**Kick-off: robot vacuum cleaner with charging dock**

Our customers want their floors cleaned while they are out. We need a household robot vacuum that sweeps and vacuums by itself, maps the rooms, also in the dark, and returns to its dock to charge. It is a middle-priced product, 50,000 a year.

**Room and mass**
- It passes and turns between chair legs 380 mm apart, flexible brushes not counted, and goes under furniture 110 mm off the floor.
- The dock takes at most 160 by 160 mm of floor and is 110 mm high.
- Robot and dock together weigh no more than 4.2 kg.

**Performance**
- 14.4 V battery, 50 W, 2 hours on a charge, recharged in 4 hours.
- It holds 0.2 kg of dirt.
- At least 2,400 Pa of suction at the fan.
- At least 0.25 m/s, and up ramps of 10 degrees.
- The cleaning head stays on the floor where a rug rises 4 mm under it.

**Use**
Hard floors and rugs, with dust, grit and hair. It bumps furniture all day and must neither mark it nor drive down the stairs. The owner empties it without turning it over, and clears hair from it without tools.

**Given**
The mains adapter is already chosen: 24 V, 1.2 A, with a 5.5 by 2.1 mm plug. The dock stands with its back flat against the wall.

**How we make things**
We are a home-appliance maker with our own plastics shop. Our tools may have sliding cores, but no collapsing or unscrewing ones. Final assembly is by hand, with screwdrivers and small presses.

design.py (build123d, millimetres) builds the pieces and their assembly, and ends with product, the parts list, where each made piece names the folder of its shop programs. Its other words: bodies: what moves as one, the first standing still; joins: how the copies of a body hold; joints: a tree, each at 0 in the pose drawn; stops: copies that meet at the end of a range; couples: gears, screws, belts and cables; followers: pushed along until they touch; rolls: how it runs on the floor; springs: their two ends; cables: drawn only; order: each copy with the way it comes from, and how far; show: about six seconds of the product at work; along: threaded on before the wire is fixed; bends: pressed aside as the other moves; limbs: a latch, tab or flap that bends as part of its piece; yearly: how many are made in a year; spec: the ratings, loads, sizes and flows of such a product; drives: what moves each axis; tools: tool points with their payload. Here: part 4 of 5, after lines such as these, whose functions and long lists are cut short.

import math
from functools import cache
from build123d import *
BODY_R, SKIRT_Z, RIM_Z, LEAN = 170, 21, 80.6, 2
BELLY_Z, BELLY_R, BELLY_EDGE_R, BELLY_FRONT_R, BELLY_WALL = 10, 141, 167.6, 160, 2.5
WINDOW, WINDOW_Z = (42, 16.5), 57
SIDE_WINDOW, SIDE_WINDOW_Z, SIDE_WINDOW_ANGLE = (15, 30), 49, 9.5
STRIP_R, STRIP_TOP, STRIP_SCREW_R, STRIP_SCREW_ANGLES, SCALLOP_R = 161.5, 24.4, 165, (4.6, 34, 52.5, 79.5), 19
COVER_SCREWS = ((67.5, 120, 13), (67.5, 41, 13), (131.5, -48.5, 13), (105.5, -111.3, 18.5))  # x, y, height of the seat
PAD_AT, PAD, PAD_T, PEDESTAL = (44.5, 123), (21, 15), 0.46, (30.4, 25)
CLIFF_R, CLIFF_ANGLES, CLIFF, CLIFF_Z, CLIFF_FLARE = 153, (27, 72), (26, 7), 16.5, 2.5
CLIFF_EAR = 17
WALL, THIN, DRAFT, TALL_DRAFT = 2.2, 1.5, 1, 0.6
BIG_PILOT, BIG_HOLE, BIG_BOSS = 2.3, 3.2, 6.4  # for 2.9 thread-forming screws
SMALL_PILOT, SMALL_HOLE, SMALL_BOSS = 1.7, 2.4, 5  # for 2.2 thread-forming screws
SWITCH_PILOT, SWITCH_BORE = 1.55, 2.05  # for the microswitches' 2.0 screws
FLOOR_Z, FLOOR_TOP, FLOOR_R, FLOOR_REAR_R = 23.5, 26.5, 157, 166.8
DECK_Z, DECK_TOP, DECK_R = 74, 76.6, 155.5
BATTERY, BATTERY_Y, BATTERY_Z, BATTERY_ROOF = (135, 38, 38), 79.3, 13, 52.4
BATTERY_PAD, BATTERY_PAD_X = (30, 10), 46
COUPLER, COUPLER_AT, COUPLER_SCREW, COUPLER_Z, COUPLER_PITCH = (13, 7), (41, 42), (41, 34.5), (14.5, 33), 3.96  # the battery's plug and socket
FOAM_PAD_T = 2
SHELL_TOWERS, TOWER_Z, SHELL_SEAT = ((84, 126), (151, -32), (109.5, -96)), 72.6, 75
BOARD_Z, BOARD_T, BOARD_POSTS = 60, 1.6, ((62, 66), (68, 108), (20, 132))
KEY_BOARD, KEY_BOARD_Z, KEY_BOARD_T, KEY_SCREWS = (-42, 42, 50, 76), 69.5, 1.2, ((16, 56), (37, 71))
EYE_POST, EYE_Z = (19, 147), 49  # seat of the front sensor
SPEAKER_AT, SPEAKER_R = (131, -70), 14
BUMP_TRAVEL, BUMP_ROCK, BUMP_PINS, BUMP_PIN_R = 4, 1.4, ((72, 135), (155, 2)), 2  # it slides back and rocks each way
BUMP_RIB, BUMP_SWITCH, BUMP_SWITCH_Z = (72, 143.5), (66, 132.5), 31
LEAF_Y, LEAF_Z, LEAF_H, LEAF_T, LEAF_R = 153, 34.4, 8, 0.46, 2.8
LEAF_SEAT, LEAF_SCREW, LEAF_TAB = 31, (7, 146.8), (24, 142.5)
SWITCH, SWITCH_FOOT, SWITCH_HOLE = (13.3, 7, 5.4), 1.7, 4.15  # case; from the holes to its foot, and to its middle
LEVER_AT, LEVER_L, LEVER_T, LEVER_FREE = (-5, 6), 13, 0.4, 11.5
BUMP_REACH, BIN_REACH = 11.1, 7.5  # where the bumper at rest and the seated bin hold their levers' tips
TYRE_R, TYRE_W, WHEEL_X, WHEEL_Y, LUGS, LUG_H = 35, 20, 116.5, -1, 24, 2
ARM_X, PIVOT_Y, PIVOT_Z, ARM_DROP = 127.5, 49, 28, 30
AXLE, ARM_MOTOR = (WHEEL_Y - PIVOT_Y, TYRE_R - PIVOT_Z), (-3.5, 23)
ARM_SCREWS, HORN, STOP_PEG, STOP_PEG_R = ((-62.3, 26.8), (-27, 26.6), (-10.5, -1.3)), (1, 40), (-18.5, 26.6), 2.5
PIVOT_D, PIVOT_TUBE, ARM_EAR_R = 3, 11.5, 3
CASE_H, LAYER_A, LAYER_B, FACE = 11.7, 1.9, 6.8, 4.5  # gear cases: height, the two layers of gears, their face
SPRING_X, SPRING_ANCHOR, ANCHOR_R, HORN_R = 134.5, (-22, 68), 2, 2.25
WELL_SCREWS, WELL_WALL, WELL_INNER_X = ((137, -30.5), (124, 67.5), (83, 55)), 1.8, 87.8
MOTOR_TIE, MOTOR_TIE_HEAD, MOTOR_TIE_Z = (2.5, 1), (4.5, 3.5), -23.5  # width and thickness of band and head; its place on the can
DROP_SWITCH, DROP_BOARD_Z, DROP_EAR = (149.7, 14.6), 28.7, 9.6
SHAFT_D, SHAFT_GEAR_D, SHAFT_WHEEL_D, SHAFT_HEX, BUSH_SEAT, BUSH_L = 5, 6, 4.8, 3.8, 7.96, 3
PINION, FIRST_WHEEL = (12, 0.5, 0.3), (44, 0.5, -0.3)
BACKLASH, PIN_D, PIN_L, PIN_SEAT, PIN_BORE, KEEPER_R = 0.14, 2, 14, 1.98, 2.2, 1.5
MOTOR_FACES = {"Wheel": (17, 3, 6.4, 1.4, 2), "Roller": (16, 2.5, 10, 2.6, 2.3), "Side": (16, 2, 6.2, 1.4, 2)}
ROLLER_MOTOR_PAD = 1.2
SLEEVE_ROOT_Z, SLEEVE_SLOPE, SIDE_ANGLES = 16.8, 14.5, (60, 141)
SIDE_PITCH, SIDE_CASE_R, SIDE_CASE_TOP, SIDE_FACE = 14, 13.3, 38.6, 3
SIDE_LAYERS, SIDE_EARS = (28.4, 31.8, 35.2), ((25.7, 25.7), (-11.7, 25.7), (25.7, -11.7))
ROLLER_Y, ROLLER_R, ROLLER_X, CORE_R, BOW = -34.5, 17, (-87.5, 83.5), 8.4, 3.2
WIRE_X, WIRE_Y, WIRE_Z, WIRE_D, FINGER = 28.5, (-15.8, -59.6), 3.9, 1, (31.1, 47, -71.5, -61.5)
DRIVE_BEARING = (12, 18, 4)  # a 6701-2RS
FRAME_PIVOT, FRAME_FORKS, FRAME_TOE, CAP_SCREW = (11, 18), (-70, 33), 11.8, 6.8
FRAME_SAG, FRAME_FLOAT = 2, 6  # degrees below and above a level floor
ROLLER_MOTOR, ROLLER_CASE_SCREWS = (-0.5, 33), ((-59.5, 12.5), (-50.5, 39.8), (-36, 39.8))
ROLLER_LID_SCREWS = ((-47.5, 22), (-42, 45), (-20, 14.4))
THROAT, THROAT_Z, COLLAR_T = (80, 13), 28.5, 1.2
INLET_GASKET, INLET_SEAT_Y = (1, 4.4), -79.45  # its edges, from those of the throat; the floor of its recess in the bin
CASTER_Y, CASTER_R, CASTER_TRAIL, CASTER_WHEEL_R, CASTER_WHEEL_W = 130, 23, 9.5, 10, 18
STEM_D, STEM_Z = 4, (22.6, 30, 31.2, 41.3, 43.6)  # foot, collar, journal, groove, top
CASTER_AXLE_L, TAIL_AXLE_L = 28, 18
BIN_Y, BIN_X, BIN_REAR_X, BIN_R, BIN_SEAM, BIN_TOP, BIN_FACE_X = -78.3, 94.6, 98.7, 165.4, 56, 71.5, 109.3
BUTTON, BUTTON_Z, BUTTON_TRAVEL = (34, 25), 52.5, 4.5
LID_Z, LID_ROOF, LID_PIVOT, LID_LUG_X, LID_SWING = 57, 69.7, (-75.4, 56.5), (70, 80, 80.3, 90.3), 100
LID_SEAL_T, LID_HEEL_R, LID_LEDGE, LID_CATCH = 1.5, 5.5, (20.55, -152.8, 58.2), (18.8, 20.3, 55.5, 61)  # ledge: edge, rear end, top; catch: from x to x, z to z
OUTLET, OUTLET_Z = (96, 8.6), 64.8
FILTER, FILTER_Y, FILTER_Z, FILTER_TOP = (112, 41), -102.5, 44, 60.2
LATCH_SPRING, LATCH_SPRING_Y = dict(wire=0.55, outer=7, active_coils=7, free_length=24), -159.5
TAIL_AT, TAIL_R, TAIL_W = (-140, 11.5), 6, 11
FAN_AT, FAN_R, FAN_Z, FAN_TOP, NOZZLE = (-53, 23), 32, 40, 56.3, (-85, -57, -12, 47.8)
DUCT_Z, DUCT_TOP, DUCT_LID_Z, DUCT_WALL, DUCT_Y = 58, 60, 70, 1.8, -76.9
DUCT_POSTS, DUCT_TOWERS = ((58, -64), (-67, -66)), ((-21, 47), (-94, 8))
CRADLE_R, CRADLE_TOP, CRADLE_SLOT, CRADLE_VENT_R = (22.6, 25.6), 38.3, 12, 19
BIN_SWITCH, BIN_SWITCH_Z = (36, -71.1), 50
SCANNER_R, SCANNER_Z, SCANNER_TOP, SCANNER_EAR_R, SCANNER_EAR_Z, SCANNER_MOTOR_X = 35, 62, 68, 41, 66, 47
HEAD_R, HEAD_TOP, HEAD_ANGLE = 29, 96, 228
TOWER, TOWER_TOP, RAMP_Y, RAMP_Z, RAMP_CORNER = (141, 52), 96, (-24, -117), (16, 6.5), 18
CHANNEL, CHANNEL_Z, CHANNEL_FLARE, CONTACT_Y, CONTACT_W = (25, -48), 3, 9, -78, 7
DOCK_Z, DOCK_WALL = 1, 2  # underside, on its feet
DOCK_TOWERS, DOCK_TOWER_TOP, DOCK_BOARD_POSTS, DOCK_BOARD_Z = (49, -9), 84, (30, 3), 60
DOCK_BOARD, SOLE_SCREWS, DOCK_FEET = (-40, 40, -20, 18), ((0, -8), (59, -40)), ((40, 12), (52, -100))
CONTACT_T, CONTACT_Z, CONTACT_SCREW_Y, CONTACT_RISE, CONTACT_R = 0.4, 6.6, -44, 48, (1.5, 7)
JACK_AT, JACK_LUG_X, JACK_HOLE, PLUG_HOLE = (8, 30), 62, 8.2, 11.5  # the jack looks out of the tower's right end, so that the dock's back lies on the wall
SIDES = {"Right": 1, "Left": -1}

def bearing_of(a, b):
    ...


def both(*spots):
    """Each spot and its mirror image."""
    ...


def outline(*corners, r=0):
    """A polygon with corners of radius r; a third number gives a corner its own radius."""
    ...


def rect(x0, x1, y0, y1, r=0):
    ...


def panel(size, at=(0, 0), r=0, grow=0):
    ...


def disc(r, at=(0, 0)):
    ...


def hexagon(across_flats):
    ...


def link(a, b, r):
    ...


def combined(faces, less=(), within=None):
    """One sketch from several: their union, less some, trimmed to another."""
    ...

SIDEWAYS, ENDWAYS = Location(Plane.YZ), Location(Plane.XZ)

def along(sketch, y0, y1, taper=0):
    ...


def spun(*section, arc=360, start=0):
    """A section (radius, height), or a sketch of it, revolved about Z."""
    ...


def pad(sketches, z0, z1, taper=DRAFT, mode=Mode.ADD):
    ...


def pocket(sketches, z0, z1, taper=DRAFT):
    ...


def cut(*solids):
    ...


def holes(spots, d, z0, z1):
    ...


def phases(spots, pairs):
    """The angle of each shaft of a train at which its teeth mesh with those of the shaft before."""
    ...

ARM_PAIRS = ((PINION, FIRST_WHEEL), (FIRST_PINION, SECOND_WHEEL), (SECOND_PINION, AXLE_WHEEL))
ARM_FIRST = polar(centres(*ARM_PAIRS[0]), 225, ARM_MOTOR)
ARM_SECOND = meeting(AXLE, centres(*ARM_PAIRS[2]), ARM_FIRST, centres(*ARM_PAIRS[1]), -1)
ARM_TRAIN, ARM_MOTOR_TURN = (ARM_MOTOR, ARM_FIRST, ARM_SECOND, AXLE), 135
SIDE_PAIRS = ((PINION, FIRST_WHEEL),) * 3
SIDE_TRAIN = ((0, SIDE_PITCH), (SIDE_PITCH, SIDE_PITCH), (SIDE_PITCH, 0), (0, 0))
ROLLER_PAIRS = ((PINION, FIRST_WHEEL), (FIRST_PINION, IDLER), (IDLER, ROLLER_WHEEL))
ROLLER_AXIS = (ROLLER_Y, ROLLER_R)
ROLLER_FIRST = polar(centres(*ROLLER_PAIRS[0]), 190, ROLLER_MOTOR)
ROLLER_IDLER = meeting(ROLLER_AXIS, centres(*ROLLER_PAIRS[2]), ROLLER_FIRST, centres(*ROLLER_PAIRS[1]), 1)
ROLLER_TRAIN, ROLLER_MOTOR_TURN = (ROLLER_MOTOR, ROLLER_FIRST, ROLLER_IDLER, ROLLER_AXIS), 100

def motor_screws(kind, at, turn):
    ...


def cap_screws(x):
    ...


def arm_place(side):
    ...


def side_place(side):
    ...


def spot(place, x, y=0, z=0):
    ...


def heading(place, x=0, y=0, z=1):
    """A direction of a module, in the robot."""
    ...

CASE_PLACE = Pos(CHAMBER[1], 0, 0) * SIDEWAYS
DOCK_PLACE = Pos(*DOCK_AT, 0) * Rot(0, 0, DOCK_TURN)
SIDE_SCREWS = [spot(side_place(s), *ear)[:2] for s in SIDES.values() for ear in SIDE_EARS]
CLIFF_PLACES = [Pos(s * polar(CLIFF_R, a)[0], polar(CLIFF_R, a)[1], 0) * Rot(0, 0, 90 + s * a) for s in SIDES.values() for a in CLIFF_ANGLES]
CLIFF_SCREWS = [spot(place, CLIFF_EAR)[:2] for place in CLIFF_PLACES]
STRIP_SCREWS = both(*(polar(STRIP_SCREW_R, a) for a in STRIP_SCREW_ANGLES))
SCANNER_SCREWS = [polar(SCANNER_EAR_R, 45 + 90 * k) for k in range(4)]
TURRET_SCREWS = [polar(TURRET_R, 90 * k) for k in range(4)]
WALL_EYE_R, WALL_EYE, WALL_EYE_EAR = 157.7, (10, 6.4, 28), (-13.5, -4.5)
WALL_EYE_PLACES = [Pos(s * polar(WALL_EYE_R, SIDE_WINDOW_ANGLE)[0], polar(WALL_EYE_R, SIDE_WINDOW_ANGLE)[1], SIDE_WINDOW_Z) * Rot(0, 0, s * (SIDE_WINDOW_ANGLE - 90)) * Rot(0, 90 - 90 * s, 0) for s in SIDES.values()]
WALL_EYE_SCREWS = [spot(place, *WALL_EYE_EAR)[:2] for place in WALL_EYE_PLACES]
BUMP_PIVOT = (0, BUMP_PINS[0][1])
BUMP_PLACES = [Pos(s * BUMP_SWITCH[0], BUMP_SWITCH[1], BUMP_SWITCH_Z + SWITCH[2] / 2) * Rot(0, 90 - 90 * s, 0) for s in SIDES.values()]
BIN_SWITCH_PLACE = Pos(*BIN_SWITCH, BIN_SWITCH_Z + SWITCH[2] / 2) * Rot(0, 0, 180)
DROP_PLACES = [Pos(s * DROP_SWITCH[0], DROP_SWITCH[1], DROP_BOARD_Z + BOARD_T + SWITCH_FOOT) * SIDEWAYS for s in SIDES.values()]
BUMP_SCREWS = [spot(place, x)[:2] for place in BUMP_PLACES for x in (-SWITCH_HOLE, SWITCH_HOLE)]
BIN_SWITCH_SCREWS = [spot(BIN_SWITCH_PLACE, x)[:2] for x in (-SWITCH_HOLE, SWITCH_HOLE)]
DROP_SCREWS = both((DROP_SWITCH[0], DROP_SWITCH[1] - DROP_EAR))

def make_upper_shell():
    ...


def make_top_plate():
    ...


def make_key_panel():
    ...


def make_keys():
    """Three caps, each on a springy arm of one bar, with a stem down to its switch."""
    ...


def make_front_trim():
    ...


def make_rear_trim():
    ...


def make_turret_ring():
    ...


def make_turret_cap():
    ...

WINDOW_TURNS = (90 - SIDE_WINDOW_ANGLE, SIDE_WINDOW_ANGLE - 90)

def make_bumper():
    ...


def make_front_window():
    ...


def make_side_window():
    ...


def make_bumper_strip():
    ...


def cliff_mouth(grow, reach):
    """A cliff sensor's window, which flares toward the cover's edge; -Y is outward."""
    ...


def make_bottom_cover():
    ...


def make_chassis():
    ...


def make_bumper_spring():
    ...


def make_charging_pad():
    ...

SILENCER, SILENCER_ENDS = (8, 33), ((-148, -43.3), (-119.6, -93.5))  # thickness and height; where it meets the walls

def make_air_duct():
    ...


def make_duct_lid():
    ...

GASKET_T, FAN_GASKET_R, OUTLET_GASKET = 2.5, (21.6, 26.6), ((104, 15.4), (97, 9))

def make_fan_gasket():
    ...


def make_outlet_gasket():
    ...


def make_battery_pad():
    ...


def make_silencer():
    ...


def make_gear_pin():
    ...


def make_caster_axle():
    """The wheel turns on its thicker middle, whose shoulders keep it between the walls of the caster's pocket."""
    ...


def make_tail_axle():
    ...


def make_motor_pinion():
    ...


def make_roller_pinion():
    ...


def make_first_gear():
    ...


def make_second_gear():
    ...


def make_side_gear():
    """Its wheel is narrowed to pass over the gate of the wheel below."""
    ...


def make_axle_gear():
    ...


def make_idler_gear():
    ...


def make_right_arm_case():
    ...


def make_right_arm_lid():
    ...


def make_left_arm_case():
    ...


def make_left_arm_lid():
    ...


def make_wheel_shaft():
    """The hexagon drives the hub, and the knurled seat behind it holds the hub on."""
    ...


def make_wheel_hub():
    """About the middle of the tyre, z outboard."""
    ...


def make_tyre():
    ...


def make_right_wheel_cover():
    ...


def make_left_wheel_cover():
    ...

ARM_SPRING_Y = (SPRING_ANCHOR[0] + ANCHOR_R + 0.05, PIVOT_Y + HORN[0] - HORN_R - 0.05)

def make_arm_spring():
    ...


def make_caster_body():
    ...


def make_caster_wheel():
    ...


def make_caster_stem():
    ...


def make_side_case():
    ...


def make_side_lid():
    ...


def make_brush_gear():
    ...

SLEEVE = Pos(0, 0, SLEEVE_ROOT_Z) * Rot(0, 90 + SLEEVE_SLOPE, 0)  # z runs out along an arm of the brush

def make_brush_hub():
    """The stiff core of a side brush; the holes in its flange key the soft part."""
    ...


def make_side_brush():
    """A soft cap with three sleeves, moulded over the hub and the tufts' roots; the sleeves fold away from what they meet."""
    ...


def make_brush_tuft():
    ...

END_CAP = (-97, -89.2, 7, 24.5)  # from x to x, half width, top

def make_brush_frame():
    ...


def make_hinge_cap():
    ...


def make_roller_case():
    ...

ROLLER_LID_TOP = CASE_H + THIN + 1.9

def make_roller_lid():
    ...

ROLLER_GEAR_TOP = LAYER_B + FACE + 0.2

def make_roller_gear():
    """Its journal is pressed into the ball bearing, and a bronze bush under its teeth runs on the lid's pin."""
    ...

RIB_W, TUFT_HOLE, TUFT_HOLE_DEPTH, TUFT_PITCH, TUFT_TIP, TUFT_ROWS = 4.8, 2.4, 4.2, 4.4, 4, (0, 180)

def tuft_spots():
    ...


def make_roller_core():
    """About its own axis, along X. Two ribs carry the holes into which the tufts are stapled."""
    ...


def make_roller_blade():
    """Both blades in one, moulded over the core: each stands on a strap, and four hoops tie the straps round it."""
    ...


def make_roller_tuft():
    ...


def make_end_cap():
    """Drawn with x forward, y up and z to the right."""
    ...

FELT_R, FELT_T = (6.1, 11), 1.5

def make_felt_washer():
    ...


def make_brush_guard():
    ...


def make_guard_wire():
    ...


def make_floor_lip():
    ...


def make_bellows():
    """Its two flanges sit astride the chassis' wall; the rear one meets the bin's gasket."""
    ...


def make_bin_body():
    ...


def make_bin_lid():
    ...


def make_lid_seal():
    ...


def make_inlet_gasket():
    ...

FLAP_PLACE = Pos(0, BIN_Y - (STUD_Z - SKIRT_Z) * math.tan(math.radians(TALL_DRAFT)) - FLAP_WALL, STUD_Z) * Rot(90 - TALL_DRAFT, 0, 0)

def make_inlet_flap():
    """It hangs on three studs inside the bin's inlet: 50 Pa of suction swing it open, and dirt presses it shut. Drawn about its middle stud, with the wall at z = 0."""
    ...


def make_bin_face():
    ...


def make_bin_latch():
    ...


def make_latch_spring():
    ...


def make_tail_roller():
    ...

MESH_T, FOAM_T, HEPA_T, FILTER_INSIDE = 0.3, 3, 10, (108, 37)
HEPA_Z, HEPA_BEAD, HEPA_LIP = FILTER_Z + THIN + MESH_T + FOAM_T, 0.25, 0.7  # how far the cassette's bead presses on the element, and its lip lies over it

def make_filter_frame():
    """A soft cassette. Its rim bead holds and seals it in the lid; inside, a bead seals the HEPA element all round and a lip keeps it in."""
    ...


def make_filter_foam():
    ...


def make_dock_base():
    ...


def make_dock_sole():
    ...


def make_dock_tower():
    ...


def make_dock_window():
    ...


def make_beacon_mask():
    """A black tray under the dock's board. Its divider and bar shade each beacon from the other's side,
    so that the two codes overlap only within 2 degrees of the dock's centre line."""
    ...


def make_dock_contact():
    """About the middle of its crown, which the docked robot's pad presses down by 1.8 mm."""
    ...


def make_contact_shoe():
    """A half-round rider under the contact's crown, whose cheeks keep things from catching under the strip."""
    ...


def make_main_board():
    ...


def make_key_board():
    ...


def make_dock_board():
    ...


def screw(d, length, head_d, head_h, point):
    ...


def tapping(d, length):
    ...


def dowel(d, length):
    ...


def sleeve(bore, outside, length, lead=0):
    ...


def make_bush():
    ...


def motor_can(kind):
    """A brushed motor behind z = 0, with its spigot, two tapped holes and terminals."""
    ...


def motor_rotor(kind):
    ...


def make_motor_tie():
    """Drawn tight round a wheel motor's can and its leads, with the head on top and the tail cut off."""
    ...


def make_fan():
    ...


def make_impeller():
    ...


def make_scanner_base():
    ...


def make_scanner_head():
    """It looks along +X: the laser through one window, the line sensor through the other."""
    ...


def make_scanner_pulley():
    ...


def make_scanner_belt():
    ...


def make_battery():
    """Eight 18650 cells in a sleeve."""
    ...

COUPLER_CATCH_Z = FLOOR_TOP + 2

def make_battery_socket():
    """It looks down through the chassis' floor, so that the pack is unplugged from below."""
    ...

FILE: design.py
@cache
def make_battery_plug():
    """A pinch on its two ends frees its barbs."""
    with BuildPart() as p:
        x, y = COUPLER_AT
        pad(panel(COUPLER, COUPLER_AT), COUPLER_Z[0], FLOOR_Z, 0)
        pad(panel(COUPLER, COUPLER_AT, grow=-0.85), FLOOR_Z, COUPLER_Z[1] - 1.5, 0)
        for s in (1, -1):
            edge = x + s * (COUPLER[0] / 2 - 0.85)
            add(along(outline((edge, COUPLER_CATCH_Z + 0.05), (edge + s * 0.5, COUPLER_CATCH_Z + 0.05), (edge, COUPLER_CATCH_Z + 1.8)), y - 1.5, y + 1.5))
            pocket(rect(edge - s * 0.8, edge - s * 1.6, y - COUPLER[1], y + COUPLER[1]), COUPLER_Z[1], COUPLER_Z[0] + 2, 0)
    return p.part


@cache
def make_cliff_sensor():
    with BuildPart() as p:
        pad(panel(CLIFF, r=1), CLIFF_Z, FLOOR_Z, 0)
        # The window's flange is alike on both edges, so that one sensor serves either side
        wing = combined(cliff_mouth(0, 12), rect(-CLIFF[0], CLIFF[0], 0, CLIFF[1]), disc(BELLY_FRONT_R - 0.3, (0, CLIFF_R)))
        pad([wing, wing.moved(Rot(0, 0, 180))], CLIFF_Z + 1.5, SKIRT_Z - 0.5, 0)
        pad(link((8, 0), (CLIFF_EAR, 0), 2.8), FLOOR_Z - THIN, FLOOR_Z, 0)
        pad(panel((8, 4)), FLOOR_Z, FLOOR_TOP + 2, 0)
        pocket(panel((0.8, CLIFF[1] - 2)), CLIFF_Z, CLIFF_Z + 0.5, 0)
        holes([(CLIFF_EAR, 0)], SMALL_HOLE, CLIFF_Z, FLOOR_Z)
    return p.part


@cache
def make_front_sensor():
    with BuildPart() as p:
        pad([rect(-23.5, 23.5, EYE_POST[1] - 4.5, 159, 2)], EYE_Z, EYE_Z + 2, 0)
        pad(rect(-21, 21, EYE_POST[1] + 4, 159, 1.5), EYE_Z + 2, WINDOW_Z + 7.5, 0)
        cut(*(along(disc(3, (x, WINDOW_Z)), 157.5, 160) for x in (-15, -7.5, 0, 7.5, 15)))
        holes(both(EYE_POST), BIG_HOLE, EYE_Z, EYE_Z + 2)
    return p.part


@cache
def make_wall_sensor():
    """About its middle, so that the left one is the right one turned over."""
    with BuildPart() as p:
        pad(panel(WALL_EYE[:2], r=1), -WALL_EYE[2] / 2, WALL_EYE[2] / 2, 0)
        pad(link((-3, -0.5), WALL_EYE_EAR, 2.6), -THIN / 2, THIN / 2, 0)
        cut(*(along(disc(3, (0, z)), 2.2, 4) for z in (-6, 6)))
        holes([WALL_EYE_EAR], SMALL_HOLE, -THIN, THIN)
    return p.part


def switch_case(tag):
    """Its lever looks toward +Y, and its three tags the other way."""
    w, top = SWITCH[2] / 2, SWITCH[1] - SWITCH_FOOT
    pad(rect(-SWITCH[0] / 2, SWITCH[0] / 2, -SWITCH_FOOT, top), -w, w, 0)
    for s in (1, -1):
        pad(combined(link(LEVER_AT, (LEVER_AT[0], top), 0.8), disc(0.38, LEVER_AT)), s * (w - 0.65), s * w, 0)
    pad([rect(x - 0.45, x + 0.45, -SWITCH_FOOT, -SWITCH_FOOT - tag) for x in (-4, 0, 4)], -0.2, 0.2, 0)
    holes(both((SWITCH_HOLE, 0)), SWITCH_BORE, -w, w)


@cache
def make_switch():
    with BuildPart() as p:
        switch_case(3)
    return p.part


@cache
def make_drop_switch():
    """The same switch, soldered upright on a small board."""
    with BuildPart() as p:
        switch_case(BOARD_T + 1.2)
        add(along(rect(-DROP_EAR - 5, SWITCH[0] / 2, -SWITCH[2] / 2, SWITCH[2] / 2), -SWITCH_FOOT, -SWITCH_FOOT - BOARD_T))
        cut(along(disc(SMALL_HOLE / 2, (-DROP_EAR, 0)), 0, -5))
    return p.part


@cache
def make_lever():
    """About its hinge, lying along +X."""
    with BuildPart() as p:
        w = SWITCH[2] / 2
        pad(combined([disc(0.6), link((0, 0), (LEVER_L, 0), LEVER_T / 2)]), 0.7 - w, w - 0.7, 0)
        pad(disc(0.35), -w, w, 0)
    return p.part


def lever_angle(reach):
    return math.degrees(math.asin((reach - LEVER_AT[1] - LEVER_T / 2) / LEVER_L))


def lever_place(switch, reach):
    return switch * Pos(*LEVER_AT) * Rot(0, 0, lever_angle(reach))


@cache
def make_speaker():
    with BuildPart() as p:
        add(spun((0, 0), (SPEAKER_R, 0), (SPEAKER_R, 5), (SPEAKER_R - 1.5, 5), (5, 3), (0, 4)))
    return p.part


@cache
def make_filter_mesh():
    with BuildPart() as p:
        pad(panel(FILTER_INSIDE, r=1), 0, MESH_T, 0)
    return p.part


@cache
def make_hepa_filter():
    with BuildPart() as p:
        high, half = HEPA_T, FILTER_INSIDE[0] / 2 - 1.2
        pad(combined(panel(FILTER_INSIDE, r=1), panel(FILTER_INSIDE, grow=-1.5)), 0, high, 0)
        folds = [(half * (k / 18 - 1), 0.5 + (high - 2) * (k % 2)) for k in range(37)]
        add(along(outline(*folds, *((x, z + 1) for x, z in reversed(folds))), 1 - FILTER_INSIDE[1] / 2, FILTER_INSIDE[1] / 2 - 1))
    return p.part


@cache
def make_clip():
    with BuildPart() as p:
        pad(combined(disc(3.5), [disc(1.6), outline((0, 0), (4, -2.2), (4, 2.2))]), 0, 0.6, 0)
    return p.part


@cache
def make_foot():
    with BuildPart() as p:
        add(spun((0, 0), (5, 0), (4.2, -1.5), (0, -1.5)))
    return p.part


@cache
def make_jack():
    with BuildPart() as p:
        add(spun((0, -13), (3.25, -13), (3.25, -8), (4, -8), (4, 0), (5, 0), (5, 2), (2.85, 2), (2.85, -7), (1, -7), (1, 1), (0, 1)))
    return p.part


@cache
def make_jack_nut():
    with BuildPart() as p:
        pad(combined(hexagon(13), disc(4)), 0, 4, 0)
    return p.part


@cache
def make_light_pipe():
    with BuildPart() as p:
        pad(disc(1.18), DOCK_BOARD_Z + BOARD_T + 3, TOWER_TOP, 0)
    return p.part


# ---------------------------------------------------------------- where each copy stands
UP, DOWN, OVER = (0, 0, 1), (0, 0, -1), Rot(180, 0, 0)
SIGNS = tuple(SIDES.values())
ARM_PHASES, SIDE_PHASES, ROLLER_PHASES = phases(ARM_TRAIN, ARM_PAIRS), phases(SIDE_TRAIN, SIDE_PAIRS), phases(ROLLER_TRAIN, ROLLER_PAIRS)
ROLLER_PLACE = Pos(0, *ROLLER_AXIS) * Rot(ROLLER_PHASES[3], 0, 0)
SIDE_TOP = SIDE_CASE_TOP + THIN
SILENCER_PLACE = Pos(*(sum(c) / 2 for c in zip(*SILENCER_ENDS)), (FLOOR_TOP + DUCT_Z) / 2) * Rot(0, 0, bearing_of(*SILENCER_ENDS)) * Rot(90, 0, 0) * Pos(0, 0, -SILENCER[0] / 2)
JACK_PLACE = DOCK_PLACE * Pos(JACK_LUG_X + 0.02, *JACK_AT) * SIDEWAYS


def in_arm(side, at, z, turn=0):
    return arm_place(side) * Pos(side * at[0], at[1], z) * Rot(0, 0, turn if side > 0 else 180 - turn)


def in_side(side, k, z):
    return side_place(side) * Pos(*SIDE_TRAIN[k], z) * Rot(0, 0, SIDE_PHASES[k])


def in_case(at, z, turn=0):
    return CASE_PLACE * Pos(*at, z) * Rot(0, 0, turn)


def brush_place(side):
    """A side brush and its gear, turned on by whole teeth to where the brush stands."""
    tooth, drawn = 360 / FIRST_WHEEL[0], bearing_of((0, 0), heading(in_side(side, 3, 0), 1, 0, 0))
    return in_side(side, 3, 0) * Rot(0, 0, tooth * round((SIDE_ANGLES[side < 0] - drawn) / tooth))


def from_above(spots, z):
    return [Pos(x, y, z) for x, y, *_ in spots]


def from_below(spots, z=None):
    return [Pos(x, y, own[0] if z is None else z) * OVER for x, y, *own in spots]


def per_side(use, places):
    return {f"{name.lower()} {use}": places(side) for name, side in SIDES.items()}

# Thread-forming screws lock themselves in their bosses; the motors' machine screws get thread-locking compound.
FASTENERS = {
    "Screw 2.9x9.5": {
        "cover": from_below(both(*COVER_SCREWS)),
        "shell": from_above(both(*SHELL_TOWERS), SHELL_SEAT),
        "wells": from_above(both(*WELL_SCREWS), FLOOR_TOP + 2),
        "duct": from_above(DUCT_POSTS + DUCT_TOWERS, DUCT_TOP),
        "front sensor": from_above(both(EYE_POST), EYE_Z + 2),
        "scanner": from_below(SCANNER_SCREWS, SCANNER_EAR_Z - 2),
        "dock tower": [DOCK_PLACE * place for place in from_below(both(DOCK_TOWERS), DOCK_TOWER_TOP - 2)],
        "dock board": [DOCK_PLACE * place for place in from_above(both(DOCK_BOARD_POSTS), DOCK_BOARD_Z + BOARD_T)]},
    "Screw 2.9x8": {"main board": from_above(both(*BOARD_POSTS), BOARD_Z + BOARD_T), "leaf": from_above(both(LEAF_SCREW), LEAF_SEAT + LEAF_T)},
    "Screw 2.2x6.5": {
        "strip": from_below(STRIP_SCREWS, STRIP_TOP - 1.5),
        "cliff": from_below(CLIFF_SCREWS, FLOOR_Z - THIN),
        "hinge": from_below([at for x in FRAME_FORKS for at in cap_screws(x)], FRAME_PIVOT[1] - 3.5),
        "turret": from_below(TURRET_SCREWS, DECK_Z + 0.5),
        "keys": from_below(both(*KEY_SCREWS), KEY_BOARD_Z),
        "roller case": [in_case(at, THIN) for at in ROLLER_CASE_SCREWS],
        "roller lid": [in_case(at, CASE_H + THIN) for at in ROLLER_LID_SCREWS],
        **per_side("arm", lambda s: [in_arm(s, at, CASE_H + THIN) for at in ARM_SCREWS]),
        "sole": [DOCK_PLACE * place for place in from_below([SOLE_SCREWS[0], *both(SOLE_SCREWS[1])], DOCK_Z + 2.4)],
        "drop switches": from_above(DROP_SCREWS, DROP_BOARD_Z + BOARD_T),
        "battery socket": from_above([COUPLER_SCREW], FLOOR_TOP + THIN),
        "wall sensors": from_above(WALL_EYE_SCREWS, SIDE_WINDOW_Z + THIN / 2)},
    "Screw 2.2x5": {"contacts": [DOCK_PLACE * place for place in from_below(both((PAD_AT[0], CONTACT_SCREW_Y)), CONTACT_Z)]},
    "Screw 2x12": {"bump switches": from_above(BUMP_SCREWS, BUMP_SWITCH_Z + SWITCH[2]), "bin switch": from_above(BIN_SWITCH_SCREWS, BIN_SWITCH_Z + SWITCH[2])},
    "Screw 2.2x19": {"side drives": from_above(SIDE_SCREWS, SIDE_TOP)},
    "Screw M3x5": per_side("motor", lambda s: [in_arm(s, at, THIN) for at in motor_screws("Wheel", ARM_MOTOR, ARM_MOTOR_TURN)]),
    "Screw M2.5x6": {"roller motor": [in_case(at, THIN) for at in motor_screws("Roller", ROLLER_MOTOR, ROLLER_MOTOR_TURN)]},
    "Screw M2x4": per_side("side motor", lambda s: [side_place(s) * place for place in from_below(motor_screws("Side", SIDE_TRAIN[0], 90), SIDE_CASE_TOP)]),
    "Gear pin": {
        **per_side("arm pins", lambda s: [in_arm(s, at, 0) for at in (ARM_FIRST, ARM_SECOND)]),
        **per_side("side pins", lambda s: [in_side(s, k, FLOOR_TOP) for k in (1, 2)]),
        **per_side("brush pin", lambda s: [in_side(s, 3, SIDE_TOP) * OVER]),
        "roller pins": [in_case(at, 0) for at in (ROLLER_FIRST, ROLLER_IDLER)]},
}


def places(piece):
    return [place for use in FASTENERS[piece].values() for place in use]


def fasteners(*uses):
    """The names of the copies that serve these uses."""
    return [f"{piece}-{k}" for piece, kinds in FASTENERS.items() for k, use in enumerate((u for u, some in kinds.items() for _ in some), 1) if use in uses]


if __name__ == "__main__":
    assembly = Compound(children=[
        Pos() * make_chassis(),  # Chassis-1
        Pos() * make_bottom_cover(),  # Bottom cover-1
        Pos() * make_upper_shell(),  # Upper shell-1
        Pos() * make_top_plate(),  # Top plate-1
        Pos() * make_key_panel(),  # Key panel-1
        Pos() * make_keys(),  # Keys-1
        Pos() * make_rear_trim(),  # Rear trim-1
        Pos() * make_turret_ring(),  # Turret ring-1
        Pos() * make_turret_cap(),  # Turret cap-1
        Pos() * make_bumper(),  # Bumper-1
        Pos() * make_front_trim(),  # Front trim-1
        Pos() * make_bumper_strip(),  # Bumper strip-1
        Pos() * make_front_window(),  # Front window-1
        *[Rot(0, 0, -a) * make_side_window() for a in WINDOW_TURNS],  # Side window
        Pos() * make_bumper_spring(),  # Bumper spring-1
        *[Pos(*at, BELLY_Z) * make_charging_pad() for at in both(PAD_AT)],  # Charging pad
        Pos() * make_right_wheel_cover(),  # Right wheel cover-1
        Pos() * make_left_wheel_cover(),  # Left wheel cover-1
        arm_place(1) * make_right_arm_case(),  # Right arm case-1
        arm_place(-1) * make_left_arm_case(),  # Left arm case-1
        arm_place(1) * make_right_arm_lid(),  # Right arm lid-1
        arm_place(-1) * make_left_arm_lid(),  # Left arm lid-1
        *[in_arm(s, ARM_MOTOR, 0, ARM_MOTOR_TURN) * motor_can("Wheel") for s in SIGNS],  # Wheel motor
        *[in_arm(s, ARM_MOTOR, MOTOR_TIE_Z, ARM_MOTOR_TURN) * Rot(90 - 90 * s, 0, 0) * make_motor_tie() for s in SIGNS],  # Motor cable tie
        *[in_arm(s, ARM_MOTOR, 0) * motor_rotor("Wheel") for s in SIGNS],  # Wheel rotor
        *[in_arm(s, ARM_MOTOR, LAYER_A) * make_motor_pinion() for s in SIGNS],  # Motor pinion
        *[in_arm(s, ARM_FIRST, LAYER_A, ARM_PHASES[1]) * make_first_gear() for s in SIGNS],  # First gear
        *[in_arm(s, ARM_SECOND, LAYER_B + FACE, ARM_PHASES[2]) * OVER * make_second_gear() for s in SIGNS],  # Second gear
        *[in_arm(s, AXLE, LAYER_A, ARM_PHASES[3]) * make_axle_gear() for s in SIGNS],  # Axle gear
        *[in_arm(s, AXLE, 0) * make_wheel_shaft() for s in SIGNS],  # Wheel shaft
        *[in_arm(s, AXLE, z) * make_bush() for s in SIGNS for z in (THIN - BUSH_L, CASE_H)],  # Bush
        *[in_arm(s, AXLE, WHEEL_X - ARM_X) * make_wheel_hub() for s in SIGNS],  # Wheel hub
        *[in_arm(s, AXLE, WHEEL_X - ARM_X) * make_tyre() for s in SIGNS],  # Tyre
        *[in_arm(s, (0, 0), -40.2) * dowel(PIVOT_D, 60) for s in SIGNS],  # Pivot pin
        *[Pos(s * SPRING_X, ARM_SPRING_Y[0], SPRING_ANCHOR[1]) * Rot(-90, 0, 0) * make_arm_spring() for s in SIGNS],  # Arm spring
        *[side_place(s) * make_side_case() for s in SIGNS],  # Side case
        *[side_place(s) * make_side_lid() for s in SIGNS],  # Side lid
        *[in_side(s, 0, SIDE_TOP) * Rot(0, 0, 90) * OVER * motor_can("Side") for s in SIGNS],  # Side motor
        *[in_side(s, 0, SIDE_TOP) * OVER * motor_rotor("Side") for s in SIGNS],  # Side rotor
        *[in_side(s, 0, SIDE_TOP - LAYER_A) * OVER * make_motor_pinion() for s in SIGNS],  # Motor pinion
        *[in_side(s, k, SIDE_LAYERS[3 - k] + SIDE_FACE) * OVER * make_side_gear() for s in SIGNS for k in (1, 2)],  # Side gear
        *[brush_place(s) * make_brush_gear() for s in SIGNS],  # Brush gear
        *[brush_place(s) * make_brush_hub() for s in SIGNS],  # Brush hub
        *[brush_place(s) * make_side_brush() for s in SIGNS],  # Side brush
        *[brush_place(s) * Rot(0, 0, 120 * k) * make_brush_tuft() for s in SIGNS for k in range(3)],  # Brush tuft
        Pos() * make_brush_frame(),  # Brush frame-1
        *[Pos(x, 0, 0) * make_hinge_cap() for x in FRAME_FORKS],  # Hinge cap
        CASE_PLACE * make_roller_case(),  # Roller case-1
        CASE_PLACE * make_roller_lid(),  # Roller lid-1
        in_case(ROLLER_MOTOR, -ROLLER_MOTOR_PAD, ROLLER_MOTOR_TURN) * motor_can("Roller"),  # Roller motor-1
        in_case(ROLLER_MOTOR, -ROLLER_MOTOR_PAD) * motor_rotor("Roller"),  # Roller rotor-1
        in_case(ROLLER_MOTOR, LAYER_A) * make_roller_pinion(),  # Roller pinion-1
        in_case(ROLLER_FIRST, LAYER_A, ROLLER_PHASES[1]) * make_first_gear(),  # First gear-3
        in_case(ROLLER_IDLER, LAYER_B + FACE, ROLLER_PHASES[2]) * OVER * make_idler_gear(),  # Idler gear-1
        in_case(ROLLER_AXIS, 0, ROLLER_PHASES[3]) * make_roller_gear(),  # Roller gear-1
        in_case(ROLLER_AXIS, ROLLER_GEAR_TOP - BUSH_L) * make_bush(),  # Bush-5
        in_case(ROLLER_AXIS, ROLLER_LID_TOP - 10) * dowel(SHAFT_D, 10),  # Bush pin-1
        in_case(ROLLER_AXIS, THIN) * sleeve(DRIVE_BEARING[1] - 2.8, *DRIVE_BEARING[1:], 0.2),  # Drive bearing outer ring-1
        in_case(ROLLER_AXIS, THIN) * sleeve(DRIVE_BEARING[0], DRIVE_BEARING[1] - 3.2, DRIVE_BEARING[2]),  # Drive bearing inner ring-1
        ROLLER_PLACE * make_roller_core(),  # Roller core-1
        ROLLER_PLACE * make_roller_blade(),  # Roller blade-1
        *[ROLLER_PLACE * Rot(a, 0, 0) * Pos(*at) * make_roller_tuft() for a in TUFT_ROWS for at in tuft_spots()],  # Roller tuft
        *[Pos(x, *ROLLER_AXIS) * SIDEWAYS * make_felt_washer() for x in (ROLLER_X[0] - FELT_T, ROLLER_X[1])],  # Felt washer
        Pos(ROLLER_X[0], *ROLLER_AXIS) * SIDEWAYS * sleeve(7.25, 11, 5, 0.3),  # Bearing outer ring-1
        Pos(ROLLER_X[0], *ROLLER_AXIS) * SIDEWAYS * sleeve(5, 6.9, 5),  # Bearing inner ring-1
        Pos(END_CAP[0] + 0.9, *ROLLER_AXIS) * SIDEWAYS * dowel(5, 14),  # Roller pin-1
        Pos(0, ROLLER_Y, 0) * SIDEWAYS * make_end_cap(),  # End cap-1
        Pos() * make_brush_guard(),  # Brush guard-1
        *[Pos(s * WIRE_X, 0, 0) * make_guard_wire() for s in SIGNS],  # Guard wire
        Pos() * make_floor_lip(),  # Floor lip-1
        Pos() * make_bellows(),  # Bellows-1
        Pos(0, CASTER_Y, 0) * make_caster_body(),  # Caster body-1
        Pos(0, CASTER_Y, 0) * make_caster_stem(),  # Caster stem-1
        Pos(0, CASTER_Y, STEM_Z[3] + 0.02) * make_clip(),  # Caster clip-1
        Pos(0, CASTER_Y - CASTER_TRAIL, CASTER_WHEEL_R) * SIDEWAYS * make_caster_wheel(),  # Caster wheel-1
        Pos(-CASTER_AXLE_L / 2, CASTER_Y - CASTER_TRAIL, CASTER_WHEEL_R) * SIDEWAYS * make_caster_axle(),  # Caster axle-1
        Pos() * make_bin_body(),  # Bin body-1
        Pos() * make_bin_face(),  # Bin face-1
        Pos() * make_bin_lid(),  # Bin lid-1
        Pos(0, 0, LID_Z - LID_SEAL_T) * make_lid_seal(),  # Lid seal-1
        Pos(0, INLET_SEAT_Y + FOAM_PAD_T, THROAT_Z) * ENDWAYS * make_inlet_gasket(),  # Inlet gasket-1
        FLAP_PLACE * make_inlet_flap(),  # Inlet flap-1
        *[Pos(s * (LID_LUG_X[0] + 0.3), *LID_PIVOT) * Rot(0, s * 90, 0) * dowel(PIN_D, 20) for s in SIGNS],  # Lid pin
        Pos() * make_bin_latch(),  # Bin latch-1
        Pos(0, LATCH_SPRING_Y, SKIRT_Z) * make_latch_spring(),  # Latch spring-1
        Pos(0, *TAIL_AT) * SIDEWAYS * make_tail_roller(),  # Tail roller-1
        Pos(-TAIL_AXLE_L / 2, *TAIL_AT) * SIDEWAYS * make_tail_axle(),  # Tail axle-1
        Pos(0, FILTER_Y, 0) * make_filter_frame(),  # Filter frame-1
        Pos(0, FILTER_Y, FILTER_Z + THIN) * make_filter_mesh(),  # Filter mesh-1
        Pos(0, FILTER_Y, FILTER_Z + THIN + MESH_T) * make_filter_foam(),  # Filter foam-1
        Pos(0, FILTER_Y, HEPA_Z) * make_hepa_filter(),  # HEPA filter-1
        Pos() * make_air_duct(),  # Air duct-1
        Pos() * make_duct_lid(),  # Duct lid-1
        Pos(0, DUCT_Y, OUTLET_Z) * ENDWAYS * make_outlet_gasket(),  # Outlet gasket-1
        *[Pos(*FAN_AT, z) * make_fan_gasket() for z in (CRADLE_TOP, DUCT_Z - GASKET_T)],  # Fan gasket
        SILENCER_PLACE * make_silencer(),  # Silencer-1
        Pos(*FAN_AT, 0) * make_fan(),  # Fan-1
        Pos(*FAN_AT, 0) * make_impeller(),  # Impeller-1
        Pos() * make_scanner_base(),  # Scanner base-1
        Rot(0, 0, HEAD_ANGLE) * make_scanner_head(),  # Scanner head-1
        Pos(SCANNER_MOTOR_X, 0, 0) * make_scanner_pulley(),  # Scanner pulley-1
        Pos() * make_scanner_belt(),  # Scanner belt-1
        Pos(0, BATTERY_Y, BATTERY_Z) * make_battery(),  # Battery-1
        *[Pos(s * BATTERY_PAD_X, BATTERY_Y, BATTERY_ROOF - FOAM_PAD_T) * make_battery_pad() for s in SIGNS],  # Battery pad
        Pos() * make_battery_socket(),  # Battery socket-1
        Pos() * make_battery_plug(),  # Battery plug-1
        Pos(0, 0, BOARD_Z) * make_main_board(),  # Main board-1
        Pos(0, 0, KEY_BOARD_Z) * make_key_board(),  # Key board-1
        *[place * make_cliff_sensor() for place in CLIFF_PLACES],  # Cliff sensor
        Pos() * make_front_sensor(),  # Front sensor-1
        *[place * make_wall_sensor() for place in WALL_EYE_PLACES],  # Wall sensor
        *[place * make_switch() for place in (*BUMP_PLACES, BIN_SWITCH_PLACE)],  # Switch
        *[lever_place(place, BUMP_REACH) * make_lever() for place in BUMP_PLACES],  # Switch lever
        lever_place(BIN_SWITCH_PLACE, BIN_REACH) * make_lever(),  # Switch lever-3
        *[place * make_drop_switch() for place in DROP_PLACES],  # Drop switch
        *[lever_place(place, LEVER_FREE) * make_lever() for place in DROP_PLACES],  # Drop lever
        Pos(*SPEAKER_AT, FLOOR_TOP) * make_speaker(),  # Speaker-1
        DOCK_PLACE * make_dock_base(),  # Dock base-1
        DOCK_PLACE * make_dock_sole(),  # Dock sole-1
        DOCK_PLACE * make_dock_tower(),  # Dock tower-1
        DOCK_PLACE * make_dock_window(),  # Dock window-1
        *[DOCK_PLACE * Pos(s * PAD_AT[0], CONTACT_Y, 0) * make_dock_contact() for s in SIGNS],  # Dock contact
        *[DOCK_PLACE * Pos(s * PAD_AT[0], CONTACT_Y, 0) * make_contact_shoe() for s in SIGNS],  # Contact shoe
        DOCK_PLACE * make_beacon_mask(),  # Beacon mask-1
        DOCK_PLACE * Pos(0, 0, DOCK_BOARD_Z) * make_dock_board(),  # Dock board-1
        DOCK_PLACE * make_light_pipe(),  # Light pipe-1
        JACK_PLACE * make_jack(),  # Jack-1
        JACK_PLACE * Pos(0, 0, -DOCK_WALL - 4.16) * Rot(0, 0, 30) * make_jack_nut(),  # Jack nut-1
        *[DOCK_PLACE * Pos(*at, DOCK_Z + 0.5) * make_foot() for at in both(*DOCK_FEET)],  # Foot
        *[place * make_gear_pin() for place in places("Gear pin")],  # Gear pin
        *[place * tapping(2.9, 9.5) for place in places("Screw 2.9x9.5")],  # Screw 2.9x9.5
        *[place * tapping(2.9, 8) for place in places("Screw 2.9x8")],  # Screw 2.9x8
        *[place * tapping(2.2, 5) for place in places("Screw 2.2x5")],  # Screw 2.2x5
        *[place * tapping(2.2, 6.5) for place in places("Screw 2.2x6.5")],  # Screw 2.2x6.5
        *[place * tapping(2, 12) for place in places("Screw 2x12")],  # Screw 2x12
        *[place * tapping(2.2, 19) for place in places("Screw 2.2x19")],  # Screw 2.2x19
        *[place * screw(3, 5, 5.6, 2.4, 0.36) for place in places("Screw M3x5")],  # Screw M3x5
        *[place * screw(2.5, 6, 5, 2.1, 0.3) for place in places("Screw M2.5x6")],  # Screw M2.5x6
        *[place * screw(2, 4, 4, 1.6, 0.24) for place in places("Screw M2x4")],  # Screw M2x4
    ])


# ---------------------------------------------------------------- the product
WHITE, BLACK, GREY, SILVER = "#f1eeec plastic", "#1b1b1d plastic", "#d9d9d6 plastic", "#a9abad paint"
SMOKE, DARK, NATURAL = "#34434c plastic", "#0b0b0d plastic", "#ece7d8 plastic"


def made(material, finish, *names, **more):
    return {name: {"folder": name.lower().replace(" ", "_"), "material": material, "finish": finish, **more} for name in names}


def unit(bought, parts, **more):
    """The parts of a bought unit: name -> finish, grams."""
    return {name: {"bought": bought, "finish": finish, "grams": grams, **more} for name, (finish, grams) in parts.items()}


def motor(kind, bought, can, rotor):
    thread = MOTOR_FACES[kind][1]
    tapped = [{"male": False, "d": thread, "pitch": {2: 0.4, 2.5: 0.45, 3: 0.5}[thread], "from": [*at, 0], "to": [*at, -4.5]} for at in motor_screws(kind, (0, 0), 0)]
    return unit(bought, {f"{kind} motor": ("zinc steel", can)}, threads=tapped) | unit(bought, {f"{kind} rotor": ("steel", rotor)})


PIECES = {
    **made("PC-ABS", WHITE, "Chassis", "Bottom cover", "Upper shell", "Top plate", "Bumper", "Bumper strip"),
    **made("ABS", WHITE, "Keys", "Bin latch", "Brush hub", "Dock base", "Dock sole", "Dock tower", "Contact shoe"),
    **made("PC", WHITE, "Key panel"),
    **made("ABS", SILVER, "Front trim", "Rear trim", "Turret ring", "Turret cap"),
    **made("PC", DARK, "Front window", "Side window", "Dock window"),
    **made("PC", SMOKE, "Bin body", "Bin face", "Bin lid"),
    **made("ABS", BLACK, "Right wheel cover", "Left wheel cover", "Right arm case", "Left arm case", "Right arm lid", "Left arm lid", "Wheel hub", "Side lid", "Roller core", "Beacon mask"),
    **made("ABS", GREY, "Brush frame", "Brush guard", "Hinge cap"),
    **made("ABS", "#8d9092 plastic", "Air duct", "Duct lid"),
    **made("acetal (POM)", NATURAL, "First gear", "Axle gear", "Side gear", "Roller gear", "End cap"),
    **made("PA6", NATURAL, "Motor pinion", "Roller pinion", "Second gear", "Idler gear", "Brush gear"),
    **made("TPE", WHITE, "Side brush"),
    **made("PA6", BLACK, "Caster body", "Caster wheel", "Roller case", "Roller lid"),
    **made("acetal (POM)", BLACK, "Tail roller", "Side case"),
    **made("TPE", "#3b3d42 plastic", "Tyre", "Roller blade"),
    **made("TPE", GREY, "Filter frame"),
    **made("rubber EPDM", "black rubber", "Floor lip"),
    **made("silicone", "black rubber", "Bellows", "Inlet flap"),
    **made("foam", "dark grey foam", "Fan gasket", "Outlet gasket", "Inlet gasket", "Lid seal", "Battery pad", "Silencer", "Filter foam"),
    **made("felt", "grey felt", "Felt washer"),
    **made("cold-heading steel C10C", "zinc steel", "Wheel shaft", "Caster stem", "Gear pin", "Caster axle", "Tail axle"),
    **made("stainless spring steel 301", "stainless steel", "Bumper spring", flexible=True),

    **made("stainless steel 304", "stainless steel", "Guard wire", "Latch spring"),
    **made("spring steel", "steel", "Arm spring"),
    **made("brass C260", "nickel", "Charging pad"),
    **made("phosphor bronze", "nickel", "Dock contact", flexible=True),
    **made("FR4", "green", "Main board", "Key board", "Dock board"),
    **motor("Wheel", "brushed DC motor 370, 12 V 4 W, 4900 rpm, 7 mN m, with 6-pole Hall encoder", 42, 20),
    **motor("Roller", "brushed DC motor 385, 14.4 V 12 W, 9500 rpm, 9 mN m", 56, 24),
    **motor("Side", "brushed DC motor 300, 12 V 1.2 W, 7400 rpm, 1 mN m", 16, 8),
    **unit("brushless fan motor 14.4 V 26 W, 17000 rpm, with centrifugal impeller for 2700 Pa, driver and speed output", {"Fan": (BLACK, 112), "Impeller": (GREY, 38)}),
    **unit("360 degree triangulating laser scanner 5 V 1.5 W, with its DC motor and belt", {"Scanner base": (BLACK, 112), "Scanner head": ("#b9bcb8 plastic", 70), "Scanner pulley": (BLACK, 7), "Scanner belt": ("black rubber", 1)}),
    **unit("lithium-ion battery pack 4S2P 14.4 V 5200 mAh, with protection board and thermistor", {"Battery": ("#2f7fd0 plastic", 400)}),
    **unit("three-pole panel socket 10 A", {"Battery socket": (NATURAL, 2)}),
    **unit("latching three-pole plug 10 A", {"Battery plug": (NATURAL, 2)}, material="PA6"),
    **unit("infrared cliff sensor 3.3 V", {"Cliff sensor": (DARK, 4)}),
    **unit("infrared obstacle and dock-beacon sensor 3.3 V", {"Front sensor": (DARK, 12)}),
    **unit("infrared wall sensor 3.3 V", {"Wall sensor": (DARK, 6)}),
    **unit("sealed long-stroke microswitch with leaf lever 30 V 0.1 A", {"Switch": (BLACK, 0.9), "Switch lever": ("stainless steel", 0.1)}),
    **unit("sealed long-stroke microswitch with leaf lever, on carrier, 30 V 0.1 A", {"Drop switch": (BLACK, 1.4), "Drop lever": ("stainless steel", 0.1)}),
    **unit("sealed ball bearing 6701-2RS 12 x 18 x 4", {"Drive bearing outer ring": ("steel", 1.7), "Drive bearing inner ring": ("steel", 1.4)}),
    **unit("nylon cable tie 2.5 x 120", {"Motor cable tie": (NATURAL, 0.3)}, material="PA6"),
    **unit("speaker 28 mm 8 ohm 1 W", {"Speaker": (BLACK, 8)}),
    **unit("sintered bronze bush 5 x 8 x 3", {"Bush": ("bronze", 0.7)}, material="sintered bronze"),
    **unit("nylon bristle tuft 2.6 x 55", {"Brush tuft": ("#e4e3dc plastic", 0.3)}, material="PA6", flexible=True),
    **unit("nylon bristle tuft 2.4 x 11, with its staple", {"Roller tuft": (BLACK, 0.06)}, material="PA6"),
    **unit("nylon filter mesh 108 x 37", {"Filter mesh": ("#5a7590 plastic", 0.5)}, material="PA6"),
    **unit("pleated HEPA filter 108 x 37 x 10", {"HEPA filter": (WHITE, 12)}),
    **unit("light pipe 2.4 x 31", {"Light pipe": ("clear", 0.2)}, material="PC"),
    "Bearing outer ring": {"bought": "BEARING 685"}, "Bearing inner ring": {"bought": "BEARING 685"},
    "Pivot pin": {"bought": "ISO2338 3x60"}, "Roller pin": {"bought": "ISO2338 5x14"}, "Bush pin": {"bought": "ISO2338 5x10"}, "Lid pin": {"bought": "ISO2338 2x20"},
    "Caster clip": {"bought": "DIN6799 3.2"}, "Jack": {"bought": "JACK 5.5x2.1"}, "Jack nut": {"bought": "ISO4035 M8x1"}, "Foot": {"bought": "FOOT 10x1.5"},
    **{name: {"bought": name.replace("Screw", "ISO7045" if "M" in name else "TAPPING"), "finish": "blackened steel"} for name in FASTENERS if name.startswith("Screw")},
}


def copies(piece, *numbers):
    return [f"{piece}-{k}" for k in numbers]


def one(*pieces, k=1):
    return [f"{piece}-{k}" for piece in pieces]


def put(names, way=UP, travel=60, **more):
    return {"put": [names] if isinstance(names, str) else names, "from": way, "travel": travel, **more}


def each(names, way=UP, travel=60):
    return [put(name, way, travel) for name in names]


def group(name, *steps):
    return {"group": name, "steps": list(steps)}


def start(*names):
    return {"put": list(names)}


BODIES, JOINS, JOINTS, STOPS, COUPLES, FOLLOWERS, SPRINGS, DRIVES = {"frame": ["Chassis-1"]}, [], [], [], [], [], [], []
X, Y, BACK, LEFT = (1, 0, 0), (0, 1, 0), (0, -1, 0), (-1, 0, 0)


def moving(name, kind, on, at, axis, members, **more):
    """A body, and the joint of the same name that carries it."""
    BODIES[name] = members
    JOINTS.append({"name": name, "type": kind, "on": on, "moves": name, "at": at, "axis": axis, **more})


def train(on, axis, shafts, pairs):
    """A spur train, motor first: each shaft is (joint, place, its gear, what else turns with it). Gives the whole ratio."""
    for name, at, gear, others in shafts:
        moving(name, "hinge", on, at, axis, [gear, *others])
    for (fast, _, pinion, _), (slow, _, wheel, _), (a, b) in zip(shafts, shafts[1:], pairs):
        COUPLES.append({"follows": fast, "drive": slow, "ratio": -b[0] / a[0], "between": [pinion, wheel]})
    return math.prod(b[0] / a[0] for a, b in pairs)


def drive(joint, by, torque, stall, rpm, ratio=1, efficiency=1):
    DRIVES.append({"joint": joint, "by": by, "rated": round(torque * ratio * efficiency, 3), "peak": round(stall * ratio * efficiency, 3), "speed": round(6 * rpm / ratio)})


def lever(name, copy, switch, striker, reach):
    drawn = lever_angle(reach)
    moving(name, "hinge", "frame", spot(switch, *LEVER_AT), heading(switch, z=-1), [copy], range=[round(drawn - lever_angle(LEVER_FREE), 2), round(drawn, 2)])
    FOLLOWERS.append({"joint": name, "between": [copy, striker], "toward": -1})


def join(how, to, *names):
    JOINS.extend([name, to, how] for name in names)


moving("bumper", "turn-slide", "frame", (*BUMP_PIVOT, SKIRT_Z), BACK, one("Bumper", "Front trim", "Bumper strip", "Front window") + copies("Side window", 1, 2) + fasteners("strip"),
       about=UP, range={"slide": [0, BUMP_TRAVEL], "turn": [-BUMP_ROCK, BUMP_ROCK]}, after={"bumper.slide": BUMP_TRAVEL / 2})
STOPS += [{"joint": "bumper.slide", "at": at, "between": ["Bumper strip-1", "Chassis-1"]} for at in (0, BUMP_TRAVEL)] + [{"joint": "bumper.slide", "at": BUMP_TRAVEL, "between": ["Bumper-1", "Upper shell-1"]}]
MODULES, BRUSHED = [], []
for k, (Side, s) in enumerate(SIDES.items(), 1):
    side, out, inward = Side.lower(), (s, 0, 0), (-s, 0, 0)
    case, lid, cover = one(f"{Side} arm case", f"{Side} arm lid", f"{Side} wheel cover")
    bushes, pins, gears, tufts = copies("Bush", 2 * k - 1, 2 * k), fasteners(f"{side} arm pins"), copies("Side gear", 2 * k - 1, 2 * k), copies("Brush tuft", 3 * k - 2, 3 * k - 1, 3 * k)
    can, tie, rotor, pinion, first, second, last, shaft, hub, tyre = one("Wheel motor", "Motor cable tie", "Wheel rotor", "Motor pinion", "First gear", "Second gear", "Axle gear", "Wheel shaft", "Wheel hub", "Tyre", k=k)
    at = [spot(in_arm(s, centre, LAYER_B), 0) for centre in ARM_TRAIN]
    moving(f"{side} arm", "hinge", "frame", spot(arm_place(s), 0), X, [case, lid, can, tie, *bushes, *pins, *fasteners(f"{side} arm", f"{side} motor")], range=[0, ARM_DROP], lifted=True)
    ratio = train(f"{side} arm", X, [(f"{side} wheel rotor", at[0], pinion, [rotor]), (f"{side} first gear", at[1], first, []), (f"{side} second gear", at[2], second, []), (f"{side} wheel", at[3], last, [shaft, hub, tyre])], ARM_PAIRS)
    drive(f"{side} wheel", [can, rotor], 0.007, 0.02, 4900, ratio, 0.73)
    STOPS += [{"joint": f"{side} arm", "at": 0, "between": [lid, cover]}, {"joint": f"{side} arm", "at": ARM_DROP, "between": [lid, "Chassis-1"]}]
    SPRINGS.append({"copy": f"Arm spring-{k}", "from": ["frame", (s * SPRING_X, ARM_SPRING_Y[0], SPRING_ANCHOR[1])], "to": [f"{side} arm", (s * SPRING_X, ARM_SPRING_Y[1], SPRING_ANCHOR[1])]})
    join("press", case, bushes[0], *pins), join("press", lid, bushes[1]), join("press", rotor, pinion), join("press", shaft, last, hub), join("overmould", hub, tyre), join("tie", can, tie)
    lever(f"{side} drop switch", f"Drop lever-{k}", DROP_PLACES[k - 1], lid, LEVER_FREE)
    lever(f"{side} bump switch", f"Switch lever-{k}", BUMP_PLACES[k - 1], "Bumper-1", BUMP_REACH)
    MODULES += [
        group(f"{side} axle", start(shaft), put(last, out, 20)), group(f"{side} wheel", start(hub), put(tyre, inward, 30, in_place="poured")), group(f"{side} arm lid", start(lid), put(bushes[1], inward, 10)),
        group(f"{side} arm", start(case), put(bushes[0], out, 20), put([can, rotor], inward, 20), put(fasteners(f"{side} motor"), out, 20), put(pinion, out, 20), put(pins, out, 20), put(first, out, 20), put(f"@{side} axle", out, 40), put(second, out, 20),
              put(f"@{side} arm lid", out, 20), put(fasteners(f"{side} arm"), out, 20), put(tie, inward, 20, in_place="tied"), put(f"@{side} wheel", inward, 50), put(f"Pivot pin-{k}", out, 70))]

    tub, top, can, rotor, last, core, brush = one("Side case", "Side lid", "Side motor", "Side rotor", "Brush gear", "Brush hub", "Side brush", k=k)
    pinion, pins, peg, at = f"Motor pinion-{k + 2}", fasteners(f"{side} side pins"), fasteners(f"{side} brush pin"), [spot(in_side(s, n, SIDE_LAYERS[1]), 0) for n in range(4)]
    ratio = train("frame", UP, [(f"{side} brush rotor", at[0], pinion, [rotor]), (f"{side} brush gear 1", at[1], gears[0], []), (f"{side} brush gear 2", at[2], gears[1], []), (f"{side} brush", at[3], last, [core, brush, *tufts])], SIDE_PAIRS)
    drive(f"{side} brush", [can, rotor], 0.001, 0.003, 7400, ratio, 0.7)
    join("press", tub, *pins), join("press", top, *peg), join("press", rotor, pinion), join("snap", last, core), join("overmould", core, brush), JOINS.extend([brush, tuft, "overmould"] for tuft in tufts)
    BRUSHED += [[tuft, wheel] for tuft in tufts for wheel in (hub, tyre)]
    MODULES += [
        group(f"{side} side lid", start(top), put([can, rotor], UP, 20), put(fasteners(f"{side} side motor"), DOWN, 20), put(pinion, DOWN, 20), put(peg, UP, 20)),
        group(f"{side} side drive", start(tub), put(pins, UP, 20), put(last, UP, 30), put(gears[1], UP, 20), put(gears[0], UP, 20), put(f"@{side} side lid", UP, 20)),
        group(f"{side} brush", start(core), put(brush, DOWN, 15, in_place="poured"), *(put(tuft, heading(brush_place(s) * Rot(0, 0, 120 * n) * SLEEVE), 12) for n, tuft in enumerate(tufts)))]

# The frame hangs by its weight, with the roller on the floor, which also lifts it; it sags below 0 only over a hollow or with the robot lifted
moving("brush frame", "hinge", "frame", (0, *FRAME_PIVOT), LEFT, one("Brush frame", "Roller case", "Roller lid", "Roller motor", "Bearing inner ring", "Drive bearing outer ring", "Bush pin", "Roller pin", "End cap", "Brush guard", "Floor lip") + copies("Guard wire", 1, 2) + fasteners("roller case", "roller lid", "roller motor", "roller pins"), range=[-FRAME_SAG, FRAME_FLOAT], holds_by="load", lifted=True)
STOPS += [{"joint": "brush frame", "at": at, "between": ["Brush frame-1", "Chassis-1"]} for at in (-FRAME_SAG, FRAME_FLOAT)]
at = [spot(in_case(centre, LAYER_B), 0) for centre in ROLLER_TRAIN]
ROW = len(list(tuft_spots()))
TUFTS, FELTS = copies("Roller tuft", *range(1, 2 * ROW + 1)), copies("Felt washer", 1, 2)
ratio = train("brush frame", X, [("roller rotor", at[0], "Roller pinion-1", ["Roller rotor-1"]), ("roller first gear", at[1], "First gear-3", []), ("roller idler", at[2], "Idler gear-1", []), ("roller", at[3], "Roller gear-1", one("Roller core", "Roller blade", "Bearing outer ring", "Drive bearing inner ring") + ["Bush-5"] + TUFTS + FELTS)], ROLLER_PAIRS)
drive("roller", one("Roller motor", "Roller rotor"), 0.009, 0.03, 9500, ratio, 0.8)
join("press", "Roller case-1", "Drive bearing outer ring-1", *fasteners("roller pins")), join("press", "Roller gear-1", "Drive bearing inner ring-1", "Bush-5"), join("press", "Roller lid-1", "Bush pin-1"), join("press", "Roller rotor-1", "Roller pinion-1")
join("overmould", "Roller core-1", "Roller blade-1"), join("press", "Roller core-1", *TUFTS), join("glue", "Roller core-1", "Bearing outer ring-1", *FELTS)
join("press", "Roller pin-1", "End cap-1", "Bearing inner ring-1"), join("glue", "Brush guard-1", "Floor lip-1", *copies("Guard wire", 1, 2)), join("snap", "Brush frame-1", "Brush guard-1")

moving("caster", "hinge", "frame", (0, CASTER_Y, STEM_Z[2]), UP, one("Caster body", "Caster stem", "Caster clip", "Caster axle"))
moving("caster wheel", "hinge", "caster", (0, CASTER_Y - CASTER_TRAIL, CASTER_WHEEL_R), X, ["Caster wheel-1"])
join("press", "Caster body-1", "Caster stem-1"), join("snap", "Caster body-1", "Caster axle-1")

BIN_OUT = 120
moving("bin", "slide", "frame", (0, BIN_Y, SKIRT_Z), BACK, one("Bin body", "Bin face", "Inlet gasket", "Inlet flap", "Latch spring", "Tail axle") + copies("Lid pin", 1, 2), range=[0, BIN_OUT], comes_out=True, after={"bin latch": BUTTON_TRAVEL})
moving("bin latch", "slide", "bin", (0, LATCH_SPRING_Y, BUTTON_Z), DOWN, ["Bin latch-1"], range=[0, BUTTON_TRAVEL])
